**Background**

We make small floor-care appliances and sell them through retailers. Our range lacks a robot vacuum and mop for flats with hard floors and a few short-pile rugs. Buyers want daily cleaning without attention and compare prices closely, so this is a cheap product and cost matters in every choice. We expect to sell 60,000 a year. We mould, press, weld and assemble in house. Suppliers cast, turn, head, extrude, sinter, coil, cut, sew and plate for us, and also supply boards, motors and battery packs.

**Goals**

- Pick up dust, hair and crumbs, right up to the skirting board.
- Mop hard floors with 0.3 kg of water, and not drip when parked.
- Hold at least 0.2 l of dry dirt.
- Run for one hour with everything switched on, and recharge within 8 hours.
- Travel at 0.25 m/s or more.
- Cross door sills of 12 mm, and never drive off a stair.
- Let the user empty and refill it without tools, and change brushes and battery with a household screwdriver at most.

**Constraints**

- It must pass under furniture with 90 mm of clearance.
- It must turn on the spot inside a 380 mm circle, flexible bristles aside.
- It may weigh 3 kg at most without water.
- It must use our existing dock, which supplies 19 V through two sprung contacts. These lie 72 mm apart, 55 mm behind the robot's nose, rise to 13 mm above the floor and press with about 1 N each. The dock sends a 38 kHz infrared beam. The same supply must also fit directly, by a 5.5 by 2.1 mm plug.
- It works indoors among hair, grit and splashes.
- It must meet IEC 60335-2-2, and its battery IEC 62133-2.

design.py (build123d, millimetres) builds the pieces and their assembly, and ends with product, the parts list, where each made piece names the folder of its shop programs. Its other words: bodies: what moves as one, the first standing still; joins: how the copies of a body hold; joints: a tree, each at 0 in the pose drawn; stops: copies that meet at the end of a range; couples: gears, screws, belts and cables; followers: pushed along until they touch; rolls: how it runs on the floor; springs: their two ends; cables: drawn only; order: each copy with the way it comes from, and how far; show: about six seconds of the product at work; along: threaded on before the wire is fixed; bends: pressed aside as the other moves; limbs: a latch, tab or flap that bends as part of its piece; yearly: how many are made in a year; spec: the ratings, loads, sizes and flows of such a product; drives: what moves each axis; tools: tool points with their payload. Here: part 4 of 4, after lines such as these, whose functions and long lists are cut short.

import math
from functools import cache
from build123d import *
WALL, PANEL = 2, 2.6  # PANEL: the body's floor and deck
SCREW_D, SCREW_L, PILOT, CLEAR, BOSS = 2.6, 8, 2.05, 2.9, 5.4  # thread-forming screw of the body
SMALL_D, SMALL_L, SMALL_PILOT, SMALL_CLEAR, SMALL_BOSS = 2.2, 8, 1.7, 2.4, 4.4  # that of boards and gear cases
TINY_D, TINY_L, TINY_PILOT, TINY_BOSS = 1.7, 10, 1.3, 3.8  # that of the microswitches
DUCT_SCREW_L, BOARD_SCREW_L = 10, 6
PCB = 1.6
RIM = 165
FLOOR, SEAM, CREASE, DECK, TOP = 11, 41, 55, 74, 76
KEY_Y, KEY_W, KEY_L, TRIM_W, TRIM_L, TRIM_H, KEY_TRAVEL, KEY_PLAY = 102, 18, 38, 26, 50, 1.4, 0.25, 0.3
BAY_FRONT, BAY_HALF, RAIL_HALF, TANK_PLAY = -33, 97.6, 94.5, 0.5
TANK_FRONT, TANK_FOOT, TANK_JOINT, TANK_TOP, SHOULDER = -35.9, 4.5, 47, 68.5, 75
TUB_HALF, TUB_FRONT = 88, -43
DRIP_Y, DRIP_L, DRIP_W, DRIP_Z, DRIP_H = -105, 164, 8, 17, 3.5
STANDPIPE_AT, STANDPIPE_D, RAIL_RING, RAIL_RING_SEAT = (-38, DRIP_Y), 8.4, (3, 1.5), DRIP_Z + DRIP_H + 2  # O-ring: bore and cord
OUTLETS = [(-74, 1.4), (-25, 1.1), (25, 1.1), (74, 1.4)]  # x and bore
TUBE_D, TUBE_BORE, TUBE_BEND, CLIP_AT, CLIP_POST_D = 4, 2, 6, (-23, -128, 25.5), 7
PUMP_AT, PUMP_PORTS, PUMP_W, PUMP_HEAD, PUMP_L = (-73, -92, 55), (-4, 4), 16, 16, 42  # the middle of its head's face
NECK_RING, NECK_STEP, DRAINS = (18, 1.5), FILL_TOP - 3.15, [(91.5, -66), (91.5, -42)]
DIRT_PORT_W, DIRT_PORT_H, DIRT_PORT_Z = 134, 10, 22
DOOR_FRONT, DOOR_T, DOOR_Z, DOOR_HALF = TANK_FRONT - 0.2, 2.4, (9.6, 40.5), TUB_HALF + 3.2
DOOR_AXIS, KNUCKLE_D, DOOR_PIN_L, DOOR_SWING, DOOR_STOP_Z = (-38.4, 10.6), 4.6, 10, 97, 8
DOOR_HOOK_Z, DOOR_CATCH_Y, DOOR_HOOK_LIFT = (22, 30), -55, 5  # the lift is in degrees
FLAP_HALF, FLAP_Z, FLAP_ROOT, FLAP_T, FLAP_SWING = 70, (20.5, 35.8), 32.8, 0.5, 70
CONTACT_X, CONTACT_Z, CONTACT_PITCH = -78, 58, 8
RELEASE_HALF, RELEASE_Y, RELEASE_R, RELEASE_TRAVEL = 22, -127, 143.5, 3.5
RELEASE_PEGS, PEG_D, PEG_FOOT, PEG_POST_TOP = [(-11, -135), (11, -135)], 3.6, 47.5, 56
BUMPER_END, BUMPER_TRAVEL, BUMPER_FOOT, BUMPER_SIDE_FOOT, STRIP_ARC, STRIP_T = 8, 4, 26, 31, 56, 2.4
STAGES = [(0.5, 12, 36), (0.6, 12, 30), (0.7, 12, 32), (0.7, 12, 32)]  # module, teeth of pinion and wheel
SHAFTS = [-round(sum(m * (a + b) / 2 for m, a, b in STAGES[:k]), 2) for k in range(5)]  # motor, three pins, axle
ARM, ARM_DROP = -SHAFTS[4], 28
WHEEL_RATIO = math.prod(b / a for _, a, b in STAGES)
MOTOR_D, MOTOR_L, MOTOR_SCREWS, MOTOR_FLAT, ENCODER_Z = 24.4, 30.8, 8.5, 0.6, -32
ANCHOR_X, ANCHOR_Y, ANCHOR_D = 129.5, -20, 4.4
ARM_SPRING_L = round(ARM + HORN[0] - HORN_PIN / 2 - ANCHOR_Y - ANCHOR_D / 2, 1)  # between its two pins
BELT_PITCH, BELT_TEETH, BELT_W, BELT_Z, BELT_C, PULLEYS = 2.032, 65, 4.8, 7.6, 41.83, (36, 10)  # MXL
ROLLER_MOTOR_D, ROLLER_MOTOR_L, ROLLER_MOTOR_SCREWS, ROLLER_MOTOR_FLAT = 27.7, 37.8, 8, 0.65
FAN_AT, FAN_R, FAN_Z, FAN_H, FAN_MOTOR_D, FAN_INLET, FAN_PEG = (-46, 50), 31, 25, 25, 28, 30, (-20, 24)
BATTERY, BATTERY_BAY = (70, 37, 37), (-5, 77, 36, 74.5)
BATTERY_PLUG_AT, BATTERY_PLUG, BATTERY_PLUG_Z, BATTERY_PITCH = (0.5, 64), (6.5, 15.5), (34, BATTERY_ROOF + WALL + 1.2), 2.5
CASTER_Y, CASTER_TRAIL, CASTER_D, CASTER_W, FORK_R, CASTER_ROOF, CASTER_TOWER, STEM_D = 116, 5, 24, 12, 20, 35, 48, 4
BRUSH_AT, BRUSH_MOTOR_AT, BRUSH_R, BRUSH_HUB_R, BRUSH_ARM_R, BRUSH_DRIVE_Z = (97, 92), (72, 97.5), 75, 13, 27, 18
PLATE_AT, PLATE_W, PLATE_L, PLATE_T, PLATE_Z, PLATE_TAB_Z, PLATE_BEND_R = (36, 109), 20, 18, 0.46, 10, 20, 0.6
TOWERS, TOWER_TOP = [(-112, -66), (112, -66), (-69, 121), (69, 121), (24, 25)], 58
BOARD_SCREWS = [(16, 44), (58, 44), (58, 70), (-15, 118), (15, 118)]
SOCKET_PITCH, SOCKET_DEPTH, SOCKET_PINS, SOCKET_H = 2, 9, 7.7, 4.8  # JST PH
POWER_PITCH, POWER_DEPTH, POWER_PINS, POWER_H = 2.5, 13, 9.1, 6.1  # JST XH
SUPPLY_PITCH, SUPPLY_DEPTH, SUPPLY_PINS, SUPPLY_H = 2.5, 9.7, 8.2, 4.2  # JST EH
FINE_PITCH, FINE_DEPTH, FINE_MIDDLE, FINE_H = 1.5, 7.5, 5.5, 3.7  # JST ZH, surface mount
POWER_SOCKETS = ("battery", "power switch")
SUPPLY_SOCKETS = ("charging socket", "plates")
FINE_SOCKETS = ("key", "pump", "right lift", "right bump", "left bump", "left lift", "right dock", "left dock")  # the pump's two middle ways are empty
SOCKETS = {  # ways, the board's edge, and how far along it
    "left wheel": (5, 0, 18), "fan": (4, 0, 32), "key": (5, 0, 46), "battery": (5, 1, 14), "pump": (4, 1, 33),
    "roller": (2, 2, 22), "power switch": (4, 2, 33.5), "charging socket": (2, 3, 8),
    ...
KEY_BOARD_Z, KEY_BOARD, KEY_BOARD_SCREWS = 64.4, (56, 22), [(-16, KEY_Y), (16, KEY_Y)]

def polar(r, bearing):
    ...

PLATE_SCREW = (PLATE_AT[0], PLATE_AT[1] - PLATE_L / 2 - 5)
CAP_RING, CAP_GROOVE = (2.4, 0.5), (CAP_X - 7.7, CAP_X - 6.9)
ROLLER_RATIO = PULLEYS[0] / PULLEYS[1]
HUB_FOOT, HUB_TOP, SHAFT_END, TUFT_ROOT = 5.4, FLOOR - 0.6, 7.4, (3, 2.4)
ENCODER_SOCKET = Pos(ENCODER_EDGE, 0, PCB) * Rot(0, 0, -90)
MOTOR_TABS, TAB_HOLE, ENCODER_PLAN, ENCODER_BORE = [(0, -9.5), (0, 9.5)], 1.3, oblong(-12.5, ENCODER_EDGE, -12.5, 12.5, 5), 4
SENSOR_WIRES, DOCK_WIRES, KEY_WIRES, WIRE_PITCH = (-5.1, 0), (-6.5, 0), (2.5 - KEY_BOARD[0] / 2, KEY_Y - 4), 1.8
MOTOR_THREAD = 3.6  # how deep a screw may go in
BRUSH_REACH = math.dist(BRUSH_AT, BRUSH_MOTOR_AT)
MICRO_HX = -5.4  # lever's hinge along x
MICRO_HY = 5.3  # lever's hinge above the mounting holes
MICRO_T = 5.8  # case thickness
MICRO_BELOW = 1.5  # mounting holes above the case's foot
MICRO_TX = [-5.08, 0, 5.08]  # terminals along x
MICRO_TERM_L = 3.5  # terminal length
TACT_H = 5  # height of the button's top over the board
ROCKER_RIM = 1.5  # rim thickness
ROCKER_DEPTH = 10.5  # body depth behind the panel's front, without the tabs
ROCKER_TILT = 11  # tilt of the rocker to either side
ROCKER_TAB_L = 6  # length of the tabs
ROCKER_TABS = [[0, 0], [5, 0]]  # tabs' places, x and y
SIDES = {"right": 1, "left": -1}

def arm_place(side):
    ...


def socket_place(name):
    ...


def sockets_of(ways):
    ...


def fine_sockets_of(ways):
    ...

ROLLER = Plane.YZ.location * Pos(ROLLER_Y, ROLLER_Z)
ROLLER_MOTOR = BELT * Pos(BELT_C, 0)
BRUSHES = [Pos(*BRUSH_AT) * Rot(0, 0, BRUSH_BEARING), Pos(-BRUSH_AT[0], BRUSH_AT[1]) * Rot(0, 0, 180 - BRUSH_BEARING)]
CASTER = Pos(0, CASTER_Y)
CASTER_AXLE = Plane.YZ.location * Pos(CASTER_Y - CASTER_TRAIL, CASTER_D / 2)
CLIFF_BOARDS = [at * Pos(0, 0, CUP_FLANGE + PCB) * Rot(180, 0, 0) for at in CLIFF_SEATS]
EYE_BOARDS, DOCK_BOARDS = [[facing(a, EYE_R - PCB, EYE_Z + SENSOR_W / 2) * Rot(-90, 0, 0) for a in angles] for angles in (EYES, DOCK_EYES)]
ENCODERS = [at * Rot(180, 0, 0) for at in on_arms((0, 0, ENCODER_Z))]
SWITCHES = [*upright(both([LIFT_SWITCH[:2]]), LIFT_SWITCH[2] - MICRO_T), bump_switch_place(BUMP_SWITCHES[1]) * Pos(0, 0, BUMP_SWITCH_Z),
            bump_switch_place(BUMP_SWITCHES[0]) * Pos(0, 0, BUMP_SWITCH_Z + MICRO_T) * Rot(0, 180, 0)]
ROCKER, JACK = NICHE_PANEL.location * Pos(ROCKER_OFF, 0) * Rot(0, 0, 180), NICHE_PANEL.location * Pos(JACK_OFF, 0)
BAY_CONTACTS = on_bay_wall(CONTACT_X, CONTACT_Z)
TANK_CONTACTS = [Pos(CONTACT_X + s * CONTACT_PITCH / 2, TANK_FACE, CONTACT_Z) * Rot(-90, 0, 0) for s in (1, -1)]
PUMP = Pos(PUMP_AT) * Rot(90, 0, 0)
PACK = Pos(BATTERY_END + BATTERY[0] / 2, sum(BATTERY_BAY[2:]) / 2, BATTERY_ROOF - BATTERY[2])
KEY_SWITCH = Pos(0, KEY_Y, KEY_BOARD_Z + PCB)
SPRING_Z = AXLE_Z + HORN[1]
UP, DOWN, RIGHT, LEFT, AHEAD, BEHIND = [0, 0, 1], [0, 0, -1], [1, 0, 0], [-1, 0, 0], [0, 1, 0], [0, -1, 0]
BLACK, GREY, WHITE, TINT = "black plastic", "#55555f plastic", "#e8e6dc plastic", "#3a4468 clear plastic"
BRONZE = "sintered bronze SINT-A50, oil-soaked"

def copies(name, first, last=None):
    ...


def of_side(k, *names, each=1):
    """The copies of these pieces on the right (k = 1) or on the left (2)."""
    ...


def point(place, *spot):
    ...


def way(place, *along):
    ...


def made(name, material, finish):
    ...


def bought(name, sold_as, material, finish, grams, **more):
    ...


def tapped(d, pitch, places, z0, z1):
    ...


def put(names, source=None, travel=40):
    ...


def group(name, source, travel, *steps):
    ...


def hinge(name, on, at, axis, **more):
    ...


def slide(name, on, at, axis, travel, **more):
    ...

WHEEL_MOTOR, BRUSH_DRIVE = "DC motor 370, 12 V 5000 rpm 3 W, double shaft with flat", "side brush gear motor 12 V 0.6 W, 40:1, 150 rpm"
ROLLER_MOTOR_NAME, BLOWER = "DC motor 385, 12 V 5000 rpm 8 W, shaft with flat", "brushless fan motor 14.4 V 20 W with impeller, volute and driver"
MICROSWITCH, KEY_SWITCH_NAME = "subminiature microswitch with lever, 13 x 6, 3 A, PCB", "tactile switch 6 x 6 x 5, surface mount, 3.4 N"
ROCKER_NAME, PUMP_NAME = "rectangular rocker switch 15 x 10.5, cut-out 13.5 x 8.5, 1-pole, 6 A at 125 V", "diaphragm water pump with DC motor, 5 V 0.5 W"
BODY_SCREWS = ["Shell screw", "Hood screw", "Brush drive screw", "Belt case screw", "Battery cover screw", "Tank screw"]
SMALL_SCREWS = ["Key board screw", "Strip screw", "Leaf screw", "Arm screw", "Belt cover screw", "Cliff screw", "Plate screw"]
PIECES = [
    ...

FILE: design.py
    made("Fill plug", "silicone", "grey rubber"), made("Felt ring", "felt", "grey felt"),
    made("Drip rail", "ABS", "#e4e2c4 plastic"), made("Cloth", "fabric", "#d0d4e0 fabric"),
    *[{name: {"bought": f"TAPPING {SCREW_D}x{SCREW_L}"}} for name in BODY_SCREWS],
    *[{name: {"bought": f"TAPPING {SMALL_D}x{SMALL_L}"}} for name in SMALL_SCREWS],
    {"Duct screw": {"bought": f"TAPPING {SCREW_D}x{DUCT_SCREW_L}"}, "Board screw": {"bought": f"TAPPING {SMALL_D}x{BOARD_SCREW_L}"},
     "Switch screw": {"bought": f"TAPPING {TINY_D}x{TINY_L}"},
     # these three are bought with a locking patch on the thread
     "Wheel motor screw": {"bought": "ISO7045 M2x4"}, "Brush screw": {"bought": "ISO7045 M2x5"}, "Roller motor screw": {"bought": "ISO7045 M2.5x5"},
     "Gear pin": {"bought": "ISO2338 2x16"}, "Caster clip": {"bought": "DIN6799 3.2"},
     "Bearing outer ring": {"bought": "BEARING 6800"}, "Bearing inner ring": {"bought": "BEARING 6800"}},
    {name: {"bought": f"ORING {bore}x{cord}"} for name, (bore, cord) in (("Neck ring", NECK_RING), ("Rail ring", RAIL_RING), ("Cap ring", CAP_RING))},
    bought("Caster pin", "stainless pin 2 x 16, knurled at one end", "stainless steel 304", "stainless steel", 0.4),
    bought("Door pin", "stainless pin 2 x 10, knurled at one end", "stainless steel 304", "stainless steel", 0.25),
    bought("Axle bush", "sintered bronze bush 5 x 9 x 5", BRONZE, "bronze", 1.5),
    bought("Cover bush", "sintered bronze bush 3 x 6 x 4", BRONZE, "bronze", 0.6),
    bought("Cap bush", "sintered bronze bush 3 x 6 x 6", BRONZE, "bronze", 0.9),
    bought("Wheel motor", WHEEL_MOTOR, "steel", "zinc steel", 52, threads=tapped(2, 0.4, [(0, MOTOR_SCREWS), (0, -MOTOR_SCREWS)], 0, -MOTOR_THREAD)),
    bought("Wheel motor shaft", WHEEL_MOTOR, "steel", "steel", 1.1),
    bought("Encoder magnet", "ferrite encoder magnet 14 x 2.1 x 2.5, 6 poles", "ferrite", BLACK, 1.4),
    bought("Roller motor", ROLLER_MOTOR_NAME, "steel", "zinc steel", 70, threads=tapped(2.5, 0.45, [(0, ROLLER_MOTOR_SCREWS), (0, -ROLLER_MOTOR_SCREWS)], 0, -MOTOR_THREAD)),
    bought("Roller motor shaft", ROLLER_MOTOR_NAME, "steel", "steel", 1.7),
    bought("Belt", f"MXL timing belt, {BELT_TEETH} teeth, {BELT_W} wide", "rubber", "black rubber", 0.7),
    bought("Bristle strip", "nylon strip brush, 12 high", "nylon", WHITE, 3),
    bought("Brush drive", BRUSH_DRIVE, "steel and plastic", BLACK, 43),
    bought("Brush shaft", BRUSH_DRIVE, "steel", "steel", 2, threads=tapped(2, 0.4, [(0, 0)], SHAFT_END, SHAFT_END + 6)),
    bought("Tuft", "nylon bristle tuft, 61 long", "nylon", BLACK, 0.4, flexible=True),
    bought("Fan", BLOWER, "plastic", BLACK, 85), bought("Fan impeller", BLOWER, "plastic", WHITE, 25),
    bought("Battery", "lithium-ion pack 4S 18650, 14.4 V 3500 mAh, 5 A, with protection board and thermistor", "cells in shrink sleeve", "blue plastic", 207),
    bought("Microswitch", MICROSWITCH, "pbt", BLACK, 0.45), bought("Switch lever", MICROSWITCH, "stainless steel 301", "stainless steel", 0.1), bought("Switch terminals", MICROSWITCH, "brass", "silver-plated", 0.07),
    bought("Key switch", KEY_SWITCH_NAME, "pa6", BLACK, 0.25), bought("Key switch plunger", KEY_SWITCH_NAME, "pom", GREY, 0.03),
    bought("Power switch", ROCKER_NAME, "pa66", BLACK, 1.4), bought("Power rocker", ROCKER_NAME, "pa66", BLACK, 0.5),
    bought("Charging socket", "DC panel socket 5.5 x 2.1, snap-in, 2 A", "plastic and brass", BLACK, 2),
    bought("Bay contacts", "spring pin connector, snap-in, 2 poles, 2 mm stroke, 1 A", "plastic and brass", BLACK, 1),
    bought("Battery plug", "latching wire-to-wire connector pair, panel snap-in, 5 ways, 2.5 pitch, 3 A a contact", "nylon", BLACK, 2.5),
    bought("Wheel socket", "JST S5B-PH-K side-entry header with plug, 5 ways, 2 A", "nylon", WHITE, 0.75),
    *[bought(f"Socket {ways}", f"JST PH side-entry header with plug, {ways} ways, 2 A", "nylon", WHITE, 0.15 * ways) for ways in (2, 3, 4, 5)],
    *[bought(name, f"JST XH side-entry header with plug, {ways} ways, 3 A a contact", "nylon", WHITE, 0.3 * ways) for name, ways in (("Battery socket", 5), ("Switch socket", 4))],
    bought("Supply socket", "JST EH side-entry header with plug, 2 ways, 3 A", "nylon", WHITE, 0.4),
    *[bought(f"Fine socket {ways}", f"JST ZH side-entry header with plug, surface mount, {ways} ways, 1 A", "nylon", WHITE, 0.1 * ways) for ways in (2, 3, 4, 5)],
    bought("Pump", PUMP_NAME, "plastic and steel", BLACK, 14), bought("Pump crank", PUMP_NAME, "steel", "steel", 3),
    *[bought(name, "silicone tube 2 x 4", "silicone", "#e6e8ee rubber", grams, tube=TUBE_D) for name, grams in (("Suction tube", 1.6), ("Pump tube", 0.5), ("Feed tube", 0.25), ("Drip tube", 0.25))],
    bought("Check valve", "spring check valve for 2 mm tube, opens at 5 kPa", "PP", WHITE, 0.4),
    bought("Vent valve", "silicone duckbill valve, 3 mm", "silicone", "grey rubber", 0.05),
    bought("Strainer", "suction strainer for 2 mm tube", "stainless steel 304", "stainless steel", 1),
    bought("Filter seal", "self-adhesive foam tape 8 x 3", "foam", "black foam", 0.4),
    bought("Filter paper", "pleated filter paper E11", "paper", "white paper", 4),
    bought("Filter mesh", "nylon filter mesh, 0.3 openings", "nylon fabric", "white fabric", 0.4),
    *[bought(name, "hook-and-loop tape 20 wide, self-adhesive hook and sew-on loop", "nylon fabric", "grey fabric", 0.4) for name in ("Hook tape", "Loop tape")],
    bought("Binding", "polyester binding tape", "fabric", "#c0c8dc fabric", 3),
]

TRAIN = [("motor", "Motor pinion"), ("first gear", "First gear"), ("second gear", "Second gear"), ("third gear", "Third gear"), ("wheel", "Axle gear")]
SWITCH_PARTS = ["Microswitch", "Switch lever", "Switch terminals"]
SWITCH_BODIES = ["right lift lever", "left lift lever", "right bump lever", "left bump lever"]
SOCKET_COPIES = [copy for ways in (2, 3, 4, 5) for copy in copies(f"Socket {ways}", 1, len(sockets_of(ways)))] + ["Battery socket-1", "Switch socket-1"]
SOCKET_COPIES += copies("Supply socket", 1, len(SUPPLY_SOCKETS)) + [copy for ways in (2, 3, 4, 5) for copy in copies(f"Fine socket {ways}", 1, len(fine_sockets_of(ways)))]
ROLLER_COPIES = ["Roller core-1", "Drive plug-1", "Idle plug-1", "Roller pin-1", "Cap ring-1", *of_side(1, "Roller blade", "Bristle strip", "Felt ring", each=2)]

BODIES = {
    "body": ["Chassis-1"],
    "key": ["Key-1"], "key plunger": ["Key switch plunger-1"], "rocker": ["Power rocker-1"],
    "bumper": ["Bumper-1", "Bumper window-1", "Bumper strip-1", *copies("Strip screw", 1, 4)],
    **{name: copies("Switch lever", k) for k, name in enumerate(SWITCH_BODIES, 1)},
    "caster": ["Caster fork-1", "Caster stem-1", "Caster clip-1", "Caster pin-1"], "caster wheel": ["Caster wheel-1"],
    "roller": [*ROLLER_COPIES, "Roller pulley-1", "Bearing inner ring-1"], "roller motor": ["Roller motor shaft-1", "Motor pulley-1"],
    "fan": ["Fan impeller-1"],
    "tank": ["Tank body-1", "Tank bottom-1", "Tank cover-1", *copies("Tank screw", 1, 4), *of_side(1, "Tank contact", "Release spring", each=2), "Door seal-1",
             "Strainer-1", "Suction tube-1", "Pump tube-1", "Pump-1", "Feed tube-1", "Check valve-1", "Drip tube-1", "Rail ring-1", "Drip rail-1", "Neck ring-1", "Fill plug-1", "Vent valve-1",
             "Filter frame-1", "Filter mesh-1", "Filter paper-1", "Filter seal-1", "Filter lid-1", *of_side(1, "Hook tape", "Loop tape", each=3), "Cloth-1", "Binding-1"],
    "door": ["Dust door-1", "Dust flap-1", *copies("Door pin", 1, 2)], "release": ["Release-1"], "pump": ["Pump crank-1"],
}
JOINS = [
    ["Lid-1", "Top shell-1", "glue"], ["Key trim-1", "Lid-1", "glue"], ["Key switch-1", "Key board-1", "solder"], ["Bumper window-1", "Bumper-1", "glue"],
    ["Power switch-1", "Chassis-1", "snap"], ["Charging socket-1", "Chassis-1", "snap"], ["Bay contacts-1", "Chassis-1", "snap"], ["Battery plug-1", "Chassis-1", "snap"],
    *[[copy, "Main board-1", "solder"] for copy in SOCKET_COPIES],
    *[[copy, "Chassis-1", "glue"] for copy in [*copies("Port gasket", 1, 2), "Dirt gasket-1"]], ["Fan gasket-1", "Fan-1", "glue"], ["Battery pad-1", "Battery cover-1", "glue"],
    ["Caster stem-1", "Caster fork-1", "press"], ["Caster pin-1", "Caster fork-1", "press"], ["Caster clip-1", "Caster stem-1", "snap"],
    ["Bearing outer ring-1", "Belt case-1", "press"], ["Bearing inner ring-1", "Roller pulley-1", "press"], ["Motor pulley-1", "Roller motor shaft-1", "press"],
    ["Drive plug-1", "Roller core-1", "glue"], ["Idle plug-1", "Roller core-1", "glue"], ["Roller pin-1", "Idle plug-1", "press"],
    ["Felt ring-1", "Drive plug-1", "glue"], ["Felt ring-2", "Idle plug-1", "glue"], ["Cap bush-1", "End cap-1", "press"],
    ["Guard-1", "Chassis-1", "snap"], ["Guard lip-1", "Guard-1", "glue"],  # the guard's four ramps hold about 50 N, and let go one edge at a time
    ["Tank bottom-1", "Tank body-1", "weld"], ["Drip rail-1", "Tank bottom-1", "weld"],  # ultrasonic, each on its energy director
    ["Fill plug-1", "Tank body-1", "press"], ["Vent valve-1", "Fill plug-1", "press"],
    ["Door seal-1", "Tank bottom-1", "glue"], ["Dust flap-1", "Dust door-1", "glue"], *[[copy, "Dust door-1", "press"] for copy in copies("Door pin", 1, 2)],
    *[[copy, "Tank cover-1", "press"] for copy in copies("Tank contact", 1, 2)],
    # the tubes are stretched over barbs
    *[[tube, end, "press"] for tube, *ends in (("Suction tube-1", "Strainer-1", "Tank body-1"), ("Pump tube-1", "Tank body-1", "Pump-1"),
                                               ("Feed tube-1", "Pump-1", "Check valve-1"), ("Drip tube-1", "Check valve-1", "Tank body-1")) for end in ends],
    *[[copy, "Filter frame-1", "glue"] for copy in ("Filter mesh-1", "Filter paper-1", "Filter lid-1", "Filter seal-1")], ["Filter seal-1", "Tank body-1", "press"],
    *[[copy, "Tank bottom-1", "glue"] for copy in copies("Hook tape", 1, 3)], *[[copy, "Cloth-1", "sew"] for copy in [*copies("Loop tape", 1, 3), "Binding-1"]],
]
JOINTS = [
    slide("key", "body", [0, KEY_Y, TOP], DOWN, KEY_TRAVEL, range=[-KEY_PLAY, KEY_TRAVEL], holds_by="hand"),  # the dome in its switch returns it
    slide("key plunger", "body", point(KEY_SWITCH, 0, 0, TACT_H), DOWN, KEY_TRAVEL),
    hinge("rocker", "body", point(ROCKER, 0, 0, ROCKER_RIM / 2), way(ROCKER, 0, 1, 0), range=[0, 2 * ROCKER_TILT], holds_by=["Power rocker-1", "Power switch-1"]),
    slide("bumper", "body", [0, RIM, CREASE], BEHIND, BUMPER_TRAVEL),  # struck on one side it also sways and yaws in its two slots
    *[hinge(name, "body", point(at, MICRO_HX, MICRO_HY, MICRO_T / 2), way(at, 0, 0, -1), range=[0, 10.5]) for name, at in zip(SWITCH_BODIES, SWITCHES)],
    hinge("caster", "body", point(CASTER, 0, 0, CASTER_ROOF), UP), hinge("caster wheel", "caster", point(CASTER_AXLE), LEFT),
    hinge("roller", "body", point(ROLLER), LEFT), hinge("roller motor", "body", point(ROLLER_MOTOR), LEFT),  # it sweeps rearward, up the lip to the port
    hinge("fan", "body", [*FAN_AT, FAN_Z], DOWN),
    slide("tank", "body", [0, TANK_FRONT, SEAM], BEHIND, 140, comes_out=True, after={"release": RELEASE_TRAVEL}, holds_by=["Release-1", "Top shell-1"]),
    slide("release", "tank", [0, RELEASE_PEGS[0][1], TOP], DOWN, RELEASE_TRAVEL),
    hinge("pump", "tank", point(PUMP), BEHIND),
    hinge("door", "tank", [0, *DOOR_AXIS], LEFT, range=[0, DOOR_SWING], holds_by=["Dust door-1", "Tank bottom-1"],
          after={"release": RELEASE_TRAVEL, "tank": 140, "right hook": DOOR_HOOK_LIFT, "left hook": DOOR_HOOK_LIFT}),
]
HOOK_ROOT = DOOR_FRONT - DOOR_T - 1
LIMBS = [
    *[{"name": f"{name} hook", "of": "Dust door-1", "at": [side * (DOOR_HALF - 0.9), HOOK_ROOT, DOOR_HOOK_Z[0]], "axis": [0, 0, side], "range": [0, DOOR_HOOK_LIFT],
       "box": [[side * (TUB_HALF + 2) - 2, DOOR_CATCH_Y - 7, DOOR_HOOK_Z[0] - 1], [side * (TUB_HALF + 2) + 2, HOOK_ROOT, DOOR_HOOK_Z[1] + 1]]} for name, side in SIDES.items()],
    {"name": "flap", "of": "Dust flap-1", "at": [0, DOOR_FRONT - DOOR_T - FLAP_T / 2, FLAP_ROOT], "axis": LEFT, "range": [0, FLAP_SWING],
     "box": [[-FLAP_HALF - 1, TUB_FRONT, FLAP_Z[0] - 1], [FLAP_HALF + 1, DOOR_FRONT, FLAP_ROOT]]},
]
STOPS = [
    {"joint": "bumper", "at": 0, "between": ["Bumper-1", "Top shell-1"]}, {"joint": "bumper", "at": BUMPER_TRAVEL, "between": ["Bumper-1", "Top shell-1"]},
    {"joint": "release", "at": 0, "between": ["Release-1", "Tank cover-1"]}, {"joint": "release", "at": RELEASE_TRAVEL, "between": ["Release-1", "Tank body-1"]},
    {"joint": "door", "at": DOOR_SWING, "between": ["Dust door-1", "Tank bottom-1"]},
]
COUPLES = [{"follows": "roller motor", "drive": "roller", "between": ["Motor pulley-1", "Roller pulley-1"], "belt": "Belt-1"}]
FOLLOWERS = [{"joint": "key plunger", "between": ["Key switch plunger-1", "Key-1"], "toward": -1}]
SPRINGS = [{"copy": f"Release spring-{k}", "from": ["tank", [*at, PEG_POST_TOP]], "to": ["release", [*at, TOP - WALL]]} for k, at in enumerate(RELEASE_PEGS, 1)]
LOADED_RPM = 4300  # of wheel and roller motors
DRIVES = [
    {"joint": "roller", "by": ["Roller motor-1", "Roller motor shaft-1"], "rated": 0.04, "peak": 0.08, "speed": round(LOADED_RPM / ROLLER_RATIO) * 6},
    {"joint": "fan", "by": ["Fan-1", "Fan impeller-1"], "rated": 0.01, "peak": 0.02, "speed": 15000 * 6},
    {"joint": "pump", "by": ["Pump-1", "Pump crank-1"], "rated": 0.001, "peak": 0.003, "speed": 3000 * 6},
]
ARM_STEPS, BRUSH_STEPS = [], []

for k, (name, side) in enumerate(SIDES.items(), 1):
    arm, brush = f"{name} arm", f"{name} brush"
    case, cover, hood = [f"{name.title()} {piece}-1" for piece in ("arm case", "arm cover", "hood")]
    out, inboard, at = [side, 0, 0], [-side, 0, 0], arm_place(side)
    one = lambda *names: of_side(k, *names)
    BODIES |= {
        arm: [case, cover, *one("Axle bush", "Cover bush", "Wheel motor", "Encoder board", "Wheel socket"), *of_side(k, "Arm screw", each=4), *of_side(k, "Gear pin", each=3), *of_side(k, "Wheel motor screw", each=2)],
        **{f"{name} {body}": one(gear) for body, gear in TRAIN},
        f"{name} motor": one("Wheel motor shaft", "Motor pinion", "Encoder magnet"),
        f"{name} wheel": one("Axle", "Axle gear", "Wheel hub", "Tyre"),
        brush: [*one("Brush shaft", "Brush hub", "Brush screw"), *of_side(k, "Tuft", each=3)],
    }
    JOINS += [
        *[[copy, case, "press"] for copy in one("Axle bush") + of_side(k, "Gear pin", each=3)], [*one("Cover bush"), cover, "press"],
        [*one("Motor pinion", "Wheel motor shaft"), "press"], [*one("Encoder magnet", "Wheel motor shaft"), "glue"],
        [*one("Encoder board", "Wheel motor"), "solder"], [*one("Wheel socket", "Encoder board"), "solder"],
        [*one("Axle gear", "Axle"), "press"], [*one("Wheel hub", "Axle"), "press"], [*one("Tyre", "Wheel hub"), "overmould"],
        *[[copy, *one("Brush hub"), "glue"] for copy in of_side(k, "Tuft", each=3)],  # the tufts are potted in their grooves
    ]
    JOINTS += [
        hinge(arm, "body", point(at), RIGHT, range=[0, ARM_DROP], lifted=True),
        *[hinge(f"{name} {body}", arm, point(at, x, 0, 0), LEFT) for (body, _), x in zip(TRAIN, SHAFTS)],
        hinge(brush, "body", point(BRUSHES[k - 1], 0, 0, FLOOR), [0, 0, side]),
    ]
    STOPS += [{"joint": arm, "at": 0, "between": [cover, hood]}, {"joint": arm, "at": ARM_DROP, "between": [case, hood]}]
    COUPLES += [{"follows": f"{name} {fast}", "drive": f"{name} {slow}", "ratio": -wheel / pinion, "between": one(fast_gear, slow_gear)}
                for (fast, fast_gear), (slow, slow_gear), (_, pinion, wheel) in zip(TRAIN, TRAIN[1:], STAGES)][::-1]
    FOLLOWERS += [{"joint": f"{name} lift lever", "between": [f"Switch lever-{k}", case], "toward": -1},
                  {"joint": f"{name} bump lever", "between": [f"Switch lever-{k + 2}", "Bumper-1"], "toward": -1}]
    SPRINGS += [{"copy": f"Arm spring-{k}", "from": ["body", [side * ANCHOR_X, ANCHOR_Y + ANCHOR_D / 2, SPRING_Z]], "to": [arm, [side * ANCHOR_X, ANCHOR_Y + ANCHOR_D / 2 + ARM_SPRING_L, SPRING_Z]]}]
    DRIVES += [{"joint": f"{name} wheel", "by": one("Wheel motor", "Wheel motor shaft"), "rated": 0.15, "peak": 0.5, "speed": round(LOADED_RPM / WHEEL_RATIO) * 6},
               {"joint": brush, "by": one("Brush drive", "Brush shaft"), "rated": 0.03, "peak": 0.1, "speed": 150 * 6}]
    ARM_STEPS += [
        *group(arm, UP, 70,
               put(case), put(one("Axle bush"), out), put(one("Wheel motor", "Wheel motor shaft"), inboard), put(of_side(k, "Wheel motor screw", each=2), out),
               put(one("Motor pinion"), out), put(of_side(k, "Gear pin", each=3), out), put(one("First gear"), out), put(one("Second gear"), out),
               *group(f"{name} axle", out, 40, put(one("Axle")), put(one("Axle gear"), inboard)), put(one("Third gear"), out), put(one("Arm spring"), out),
               *group(f"{name} cover", out, 30, put(cover), put(one("Cover bush"), inboard)), put(of_side(k, "Arm screw", each=4), out),
               *group(f"{name} wheel", inboard, 40, put(one("Wheel hub")), put(one("Tyre"), inboard)),
               *group(f"{name} encoder", inboard, 40, put(one("Encoder board")), put(one("Wheel socket"), inboard)), put(one("Encoder magnet"), inboard)),
        # the spring lies slack on the arm until the hood is screwed down; then its free loop is drawn onto the anchor through the hatch
        *group(f"{name} hood", UP, 60, put(hood), put(one(*SWITCH_PARTS), DOWN), put(one("Switch screw"), DOWN)), put(of_side(k, "Hood screw", each=3), UP, 50),
        put(one("Brush drive", "Brush shaft"), UP, 70), put(of_side(k, "Brush drive screw", each=2), UP, 60),
    ]
    BRUSH_STEPS += [*group(brush, DOWN, 20, put(one("Brush hub")), put(of_side(k, "Tuft", each=3), DOWN, 15)), put(one("Brush screw"), DOWN, 20)]

ROBOT_STEPS = [
    put("Chassis-1"),
    put(copies("Charging plate", 1, 2), UP, 70), put(copies("Plate screw", 1, 2), UP, 60),
    put(copies("Cliff window", 1, 4), UP, 60), put(copies("Sensor board", 1, 4), UP, 60), put(copies("Cliff screw", 1, 8), UP, 60),
    put(of_side(3, *SWITCH_PARTS), UP, 50), put(of_side(4, *SWITCH_PARTS), UP, 50), put(copies("Switch screw", 3, 4), UP, 50), put("Bumper leaf-1", UP), put("Leaf screw-1", UP),
    put(copies("Sensor board", 5, 7), UP), put(copies("Dock board", 1, 2), UP),
    put(["Power switch-1", "Power rocker-1"], RIGHT), put("Charging socket-1", RIGHT), put("Bay contacts-1", BEHIND, 20), put("Battery plug-1", DOWN, 60),
    put(["Port gasket-1", "Dirt gasket-1"], BEHIND, 20), put("Port gasket-2", AHEAD, 20),
    *group("caster", DOWN, 50, put("Caster fork-1"), put("Caster stem-1", UP), put("Caster wheel-1", DOWN), put("Caster pin-1", RIGHT)), put("Caster clip-1", LEFT, 8),
    *group("belt drive", UP, 70,
           put("Belt case-1"), put(["Bearing outer ring-1", "Bearing inner ring-1"], RIGHT), put(["Roller motor-1", "Roller motor shaft-1"], LEFT, 50), put(copies("Roller motor screw", 1, 2), RIGHT),
           put("Roller pulley-1", RIGHT), put("Belt-1", RIGHT), put("Motor pulley-1", RIGHT), put("Belt cover-1", RIGHT), put(copies("Belt cover screw", 1, 2), RIGHT)),
    put(copies("Belt case screw", 1, 2), UP),
    *ARM_STEPS,
    put("Fan mount-1", UP, 70), put(["Fan-1", "Fan impeller-1"], UP, 70), put("Fan gasket-1", UP), put("Duct base-1", UP), put("Duct cover-1", UP), put(copies("Duct screw", 1, 3), UP),
    *group("main board", UP, 30, put("Main board-1"), put(SOCKET_COPIES, UP, 10)), put(copies("Board screw", 1, len(BOARD_SCREWS)), UP),
    *group("top", UP, 50,
           put("Top shell-1"), put("Lid-1", UP), put("Key trim-1", UP), put("Key-1", DOWN),
           *group("key board", DOWN, 40, put("Key board-1"), put(["Key switch-1", "Key switch plunger-1"], UP)), put(copies("Key board screw", 1, 2), DOWN)),
    put(copies("Shell screw", 1, len(TOWERS)), DOWN, 70),
    *group("bumper", UP, 70, put("Bumper-1"), put("Bumper window-1", AHEAD)), put("Bumper strip-1", DOWN), put(copies("Strip screw", 1, 4), DOWN),
    put("Battery-1", DOWN, 60), *group("battery cover", DOWN, 40, put("Battery cover-1"), put("Battery pad-1", UP)), put(copies("Battery cover screw", 1, 2), DOWN),
    *BRUSH_STEPS,
    {"group": "roller", "steps": [
        put("Roller core-1"), put(of_side(1, "Roller blade", "Bristle strip", each=2), RIGHT, 170), put("Drive plug-1", RIGHT), put("Idle plug-1", LEFT), put("Roller pin-1", LEFT),
        put("Felt ring-1", RIGHT), put("Felt ring-2", LEFT), put("Cap ring-1", LEFT), *group("end cap", LEFT, 30, put("End cap-1"), put("Cap bush-1", RIGHT))]},
    {"put": ["@roller"], "path": [[-5.2, 0, 0], [0, 0, -50]]},
    *group("guard", DOWN, 30, put("Guard-1"), put("Guard lip-1", AHEAD, 10)),
]
ORDER = [
    put("Tank bottom-1"), put("Drip rail-1", UP), put("Rail ring-1", UP), *group("suction line", UP, 40, put("Suction tube-1"), put("Strainer-1", DOWN)), put("Tank body-1", UP),
    put("Door seal-1", AHEAD), *group("door", AHEAD, 40, put("Dust door-1"), put("Dust flap-1", BEHIND)), put("Door pin-1", RIGHT, 20), put("Door pin-2", LEFT, 20),
    *group("pump line", UP, 40, put(["Pump-1", "Pump crank-1"]), put("Pump tube-1", BEHIND), put("Feed tube-1", BEHIND), put("Check valve-1", RIGHT), put("Drip tube-1", RIGHT)),
    put("Neck ring-1", UP),
    put(copies("Release spring", 1, 2), UP), put("Release-1", UP),
    *group("tank cover", UP, 40, put("Tank cover-1"), put(copies("Tank contact", 1, 2), AHEAD)), put(copies("Tank screw", 1, 4), UP),
    *group("plug", UP, 40, put("Fill plug-1"), put("Vent valve-1", UP)),
    *group("filter", UP, 40, put("Filter frame-1"), put("Filter mesh-1", DOWN), put("Filter paper-1", UP), put("Filter seal-1", UP), put("Filter lid-1", UP)),
    *group("cloth", DOWN, 20, put("Cloth-1"), put("Binding-1", UP), *[put(of_side(k, "Hook tape", "Loop tape"), UP) for k in (1, 2, 3)]),
    {"group": "robot", "steps": ROBOT_STEPS},
    {**put("@robot", AHEAD, 150), "aside": {"Release-1": [0, 0, -RELEASE_TRAVEL]}},
]


def leads(place, spots, along, body="body"):
    return [[body, point(place, *spot), way(place, *along)] for spot in spots]


def row(count, pitch):
    return [pitch * (k - (count - 1) / 2) for k in range(count)]


def plug(name):
    series = [(POWER_SOCKETS, POWER_PITCH, POWER_H), (SUPPLY_SOCKETS, SUPPLY_PITCH, SUPPLY_H), (FINE_SOCKETS, FINE_PITCH, FINE_H), (SOCKETS, SOCKET_PITCH, SOCKET_H)]
    pitch, height = next(sizes for names, *sizes in series if name in names)
    return leads(socket_place(name), [(-x, 0, height / 2) for x in row(SOCKETS[name][0], pitch)], AHEAD)


def wheel_plug(k, arm):
    return leads(ENCODERS[k] * ENCODER_SOCKET, [(-x, 0, SOCKET_H / 2) for x in row(5, SOCKET_PITCH)], BEHIND, arm)


def battery_plug(z, along):
    """From the rear, on both halves: plus, plus, thermistor, ground, ground."""
    return leads(Pos(*BATTERY_PLUG_AT), [(0, y, z) for y in row(5, BATTERY_PITCH)], along)


def pads(place, at, count, z, along):
    return leads(place, [(at[0], at[1] + y, z) for y in row(count, WIRE_PITCH)], along)


def loom(d, starts, ends, *stations):
    """One wire from each start to its end; they lie bundled at the stations, each an x, y, z and a direction."""
    count, across = len(starts), Vector(starts[0][2]).cross(Vector(UP))
    spread = d / 2 / math.sin(math.pi / count) if count > 1 else 0
    ways = [[start] for start in starts]
    for station in stations:
        ahead = Vector(station[3:]).normalized()
        across = (across - ahead * across.dot(ahead)).normalized()
        frame = Plane(station[:3], x_dir=across, z_dir=ahead).location
        for k, through in enumerate(ways):
            through.append([starts[0][0], point(frame, *polar(spread, 360 * k / count), 0), list(station[3:])])
    return [{"d": d, "finish": f"{colour} plastic", "through": [*through, end]} for through, end, colour in zip(ways, ends, ("red", "black", "yellow", "white", "blue"))]


SIGNAL, MOTOR, POWER = 0.9, 1.1, 1.3  # wires of 28, 26 and 24 AWG
SWITCH_PINS = [(x, -MICRO_BELOW - MICRO_TERM_L, MICRO_T / 2) for x in MICRO_TX[:2]]
BRUSH_TABS = [(-BRUSH_REACH, y, BRUSH_DRIVE_Z + 32) for y in (-10, 10)]
PLATE_TAG = [(6, PLATE_SCREW[1] - PLATE_AT[1], PLATE_TAB_Z + PLATE_T)]
PUMP_TABS = [(x, 0, -PUMP_L - 2) for x in PUMP_PORTS]

# Rails. Pack: 14.4 V, 3.5 Ah, 5 A, on two 3 A contacts and two wires a pole, through a 6.3 A fuse and the 6 A power switch. The robot takes 37 W, 2.6 A (3.1 A from
#   an empty pack), and 4.5 A with wheels and roller all at their limits. 5 V, 0.5 A: step-down converter. 3.3 V, 0.3 A: regulator.
# Charge: 19 V from the plates or the socket, through a CN3704 step-down charger: 0.7 A, then 16.8 V until the current has fallen. It trickles a flat pack, minds the
#   thermistor, and lies on the pack's side of the switch, so that it needs neither the controller nor the switch.
# The controller pulses the 12 V motors down from the pack rail.
# Wheel motors (0.25 A): one DRV8870 bridge each, which limits at 0.65 A and so the wheel at 0.5 N m; their Hall sensors on the same five-wire loom, which has a plug at each end.
# Roller motor (0.65 A; cut off at 1.2 A, before its belt jumps) and brush motors (0.1 A each; cut off at 0.22 A): one transistor, diode and shunt each, two-wire looms.
# Pump (5 V, 0.1 A, by the bay contacts): a transistor and diode. Fan (1.4 A): its own driver, fed from the pack rail, with speed and tacho lines on a four-wire loom.
# Cliff and obstacle sensors: three-wire looms to analogue inputs. One transistor pulses all emitters (3.3 V, 30 mA each, a tenth of the time); the controller takes the
#   dark reading from the lit one, and no difference counts as a drop. Dock receivers (three-wire looms), remote receiver, key, lamp, lift and bump switches: controller pins.
# Plugs: JST XH for pack and power switch, EH for the charging supply, ZH for key, pump, dock receivers, lift and bump switches, PH for the other motors and sensors.
# There is no brake and no emergency stop: the power switch cuts all drives.
CABLES = [
    *loom(POWER, plug("battery"), battery_plug(BATTERY_PLUG_Z[1], DOWN),
          (-2.5, 74, 63, -1, 0.3, 0.1), (-16, 62.5, 66.5, 0.2, -1, 0.1), (-6.5, 55.5, 65.5, 1, 0.1, -0.3)),
    *loom(SIGNAL, plug("right wheel"), wheel_plug(0, "right arm"), (90, 89, 58.5, 0.7, -0.2, -0.7), (88.5, 84.5, 41, -0.6, -0.3, -0.7)),
    *loom(SIGNAL, plug("left wheel"), wheel_plug(1, "left arm"), (-51, 78, 60.5, -1, 0, -0.1), (-78, 80, 58.5, -0.8, 0.4, -0.5), (-88, 84.5, 43, 0.5, -0.2, -0.8)),
    *loom(SIGNAL, plug("key"), pads(Pos(0, 0, KEY_BOARD_Z), KEY_WIRES, 5, PCB, (1, 0, -1)),
          (-22, 72, 64.5, -1, 0, 0.2), (-46.5, 80, 65, -1, 0.2, -0.1), (-69, 94.5, 65, 0.1, 1, 0.1), (-45.5, 105, 66, 0.9, -0.3, -0.4)),
    *loom(MOTOR, plug("fan"), pads(Pos(*FAN_AT) * Rot(0, 0, 100), (FAN_R, 0), 4, FAN_Z + 3, LEFT), (2, 86.5, 32.5, -0.8, 0.3, -0.6), (-25.5, 101, 23.5, -1, 0.3, -0.1)),
    *loom(MOTOR, plug("roller"), leads(ROLLER_MOTOR, [(*tab, -ROLLER_MOTOR_L - 3.6) for tab in MOTOR_TABS], UP)),
    *loom(POWER, plug("power switch"), leads(ROCKER, [(x, y, -ROCKER_DEPTH - ROCKER_TAB_L) for x, _ in ROCKER_TABS for y in (-0.7, 0.7)], UP),
          (39, -2, 65.5, 0.9, -0.3, -0.2), (87.5, -20, 65.5, 0.8, 0.3, 0.3), (108.5, -52, 60, 0.4, -0.8, -0.4)),
    *loom(SIGNAL, plug("charging socket"), leads(JACK, [(x, 0, -15) for x in (-2, 2)], UP),
          (92, 21.5, 68, 0.5, -0.9, 0), (101.5, -23.5, 66, 0.4, -0.9, 0.3), (110.5, -44.5, 60.5, 0.6, 0.1, -0.8)),
    *loom(SIGNAL, plug("pump")[::3], leads(BAY_CONTACTS, [(x, 0, -8) for x in row(2, CONTACT_PITCH)], UP),
          (-1, 29, 51, -0.5, -0.6, -0.6), (-27, 16, 41, -0.9, -0.4, 0.1), (-50, 4, 49.5, -0.8, -0.6, 0.3)),
    *loom(SIGNAL, plug("right brush"), leads(BRUSHES[0], BRUSH_TABS, DOWN), (82.5, 97.5, 60.5, -0.6, 0.4, -0.7)),
    *loom(SIGNAL, plug("left brush"), leads(BRUSHES[1], BRUSH_TABS, DOWN)),
    *loom(SIGNAL, plug("right lift"), leads(SWITCHES[0], SWITCH_PINS, AHEAD), (90.5, 52, 62, 0.6, -0.8, 0.2), (97.5, 38, 67.5, 0.5, -0.8, 0.3), (111, 26.5, 67.5, 0.6, 0, -0.8)),
    *loom(SIGNAL, plug("left lift"), leads(SWITCHES[1], SWITCH_PINS, AHEAD),
          (-70, 77.5, 59.5, -0.7, -0.7, 0), (-81, 65.5, 60, -0.6, -0.8, 0.1), (-96.5, 43, 65, -0.6, -0.7, 0.4), (-108.5, 30.5, 69, -0.7, -0.5, -0.5)),
    *loom(SIGNAL, plug("middle eye"), pads(EYE_BOARDS[1], SENSOR_WIRES, 3, 0, UP), (-4.5, 144, 56.5, 0.5, 0.2, -0.8), (8.5, 137, 52, -0.2, -1, 0), (-6.5, 137, 53.5, -0.2, 1, 0.1)),
    *loom(SIGNAL, plug("right eye"), pads(EYE_BOARDS[2], SENSOR_WIRES, 3, 0, UP), (70, 115.5, 67.5, 0.9, -0.4, -0.3), (79, 104, 59, 0.9, -0.2, -0.5)),
    *loom(SIGNAL, plug("left eye"), pads(EYE_BOARDS[0], SENSOR_WIRES, 3, 0, UP), (-56, 131, 60.5, -0.6, -0.8, 0), (-80.5, 108, 59, -0.9, -0.4, -0.2)),
    *loom(SIGNAL, plug("right dock"), pads(DOCK_BOARDS[1], DOCK_WIRES, 3, 0, UP), (54, 131.5, 51, -0.6, -0.1, -0.9), (40.5, 135.5, 47.5, -0.9, 0.3, 0.5)),
    *loom(SIGNAL, plug("left dock"), pads(DOCK_BOARDS[0], DOCK_WIRES, 3, 0, UP), (-12, 136.5, 54.5, -0.8, -0.3, -0.5), (-26.5, 132, 49.5, -1, 0, 0)),
    *loom(SIGNAL, plug("right bump"), leads(SWITCHES[2], SWITCH_PINS, AHEAD), (91, 102, 56.5, 1, -0.2, -0.2)),
    *loom(SIGNAL, plug("left bump"), leads(SWITCHES[3], SWITCH_PINS, AHEAD), (-68, 111, 57, -1, -0.3, -0.1), (-94.5, 98.5, 44, -0.7, -0.5, -0.5)),
    *loom(SIGNAL, plug("right cliff"), pads(CLIFF_BOARDS[0], SENSOR_WIRES, 3, 0, UP)),
    *loom(SIGNAL, plug("left cliff"), pads(CLIFF_BOARDS[1], SENSOR_WIRES, 3, 0, UP)),
    *loom(SIGNAL, plug("right side cliff"), pads(CLIFF_BOARDS[2], SENSOR_WIRES, 3, 0, UP), (114, 28.5, 69, 0.7, -0.7, -0.2), (140.5, -2.5, 67, 0.8, -0.6, -0.3)),
    *loom(SIGNAL, plug("left side cliff"), pads(CLIFF_BOARDS[3], SENSOR_WIRES, 3, 0, UP),
          (-77.5, 77.5, 58, -0.7, -0.7, 0.1), (-94, 49.5, 64, -0.6, -0.8, 0.2), (-119.5, 27.5, 67, -0.6, -0.8, 0), (-148.5, -1.5, 62, -0.7, 0.3, -0.6)),
    *loom(MOTOR, plug("plates")[:1], leads(Pos(*PLATE_AT), PLATE_TAG, DOWN), (34, 122.5, 33.5, 0.3, -0.9, -0.4)),
    *loom(MOTOR, plug("plates")[1:], leads(Pos(-PLATE_AT[0], PLATE_AT[1]), PLATE_TAG, DOWN), (-7, 131, 43.5, -0.9, -0.4, -0.3), (-26, 110.5, 36, -0.3, -0.9, -0.4)),
    *loom(SIGNAL, leads(PUMP, PUMP_TABS[1:], DOWN, "tank"), leads(TANK_CONTACTS[1], [(0, 0, -5)], UP, "tank"),
          (-62.5, -44, 46.5, 0.4, -0.6, -0.7), (-64, -58, 57, -0.3, 0, 1), (-74, -53, 64, -0.9, 0.5, -0.1)),
    *loom(SIGNAL, leads(PUMP, PUMP_TABS[:1], DOWN, "tank"), leads(TANK_CONTACTS[0], [(0, 0, -5)], UP, "tank"),
          (-84, -42.5, 53, -1, -0.2, -0.1), (-90, -48.5, 58, 0, -0.5, 0.9), (-82, -50.5, 65.5, 1, 0.1, 0)),
    *loom(POWER, leads(PACK, [(-BATTERY[0] / 2, -y - 8, 30) for y in row(5, WIRE_PITCH)], LEFT), battery_plug(BATTERY_PLUG_Z[0], UP),
          (-2, 47, 37.5, -0.3, 0.1, -1), (-1, 47.5, 30, 0.3, -0.1, -1), (0.5, 50, 21.5, 0.1, 0.4, -0.9), (0.5, 57.5, 17.5, 0, 1, 0.1), (1, 63.5, 23, 0.1, 0.2, 1)),
]

product = {
    "name": "Robot vacuum and mop",
    "yearly": 60000,
    "pieces": {name: entry for pieces in PIECES for name, entry in pieces.items()},
    "bodies": BODIES, "joins": JOINS, "joints": JOINTS, "stops": STOPS, "couples": COUPLES, "followers": FOLLOWERS, "springs": SPRINGS,
    "limbs": LIMBS, "bends": [["Bumper leaf-1", "Bumper-1"]],
    "rolls": {"along": AHEAD, "wheels": [["right wheel", "Tyre-1"], ["left wheel", "Tyre-2"], ["caster wheel", "Caster wheel-1"]]},
    "drives": DRIVES,
    "tools": [{"on": "Tank body-1", "at": [0, -120, 25], "payload_kg": 0.3}],
    "cables": CABLES,
    "order": ORDER,
    "show": [
        {"move": {"rocker": 2 * ROCKER_TILT}, "seconds": 0.2},
        {"move": {"key": KEY_TRAVEL}, "seconds": 0.3},
        {"move": {"key": 0}, "seconds": 0.2},
        {"move": {"roll": 400, "right brush": 1080, "left brush": 1080, "roller": 2880, "fan": 7200, "pump": 3600, "flap": FLAP_SWING}, "seconds": 2, "steady": True},
        {"move": {"bumper": BUMPER_TRAVEL}, "seconds": 0.3},
        {"move": {"bumper": 0, "roll": 250, "right brush": 1440, "left brush": 1440, "roller": 3960, "fan": 10080, "caster": 180}, "seconds": 1},
        {"move": {"release": RELEASE_TRAVEL, "flap": 0}, "seconds": 0.3},
        {"move": {"tank": 140}, "seconds": 0.6},
        {"move": {"right hook": DOOR_HOOK_LIFT, "left hook": DOOR_HOOK_LIFT}, "seconds": 0.1},
        {"move": {"door": 90}, "seconds": 0.4},
        {"move": {"door": 0}, "seconds": 0.3},
        {"move": {"right hook": 0, "left hook": 0}, "seconds": 0.1},
        {"move": {"tank": 0}, "seconds": 0.5},
        {"move": {"release": 0}, "seconds": 0.2},
    ],
    "spec": {"grams": 2500, "size": [2 * RIM, None, 80], "volts": 14.4, "watts": 37, "run_hours": 1,
             "flows": [{"of": "air", "in": [0, BAY_FRONT + 2, DIRT_PORT_Z + DIRT_PORT_H / 2], "out": [FAN_AT[0] - FAN_R - 1, FAN_AT[1] - 20, FAN_Z + FAN_H / 2], "open": {"flap": FLAP_SWING}},
                       {"of": "water", "in": [30, -125, 20], "out": [OUTLETS[2][0], DRIP_Y, DRIP_Z - 4]}]},
}
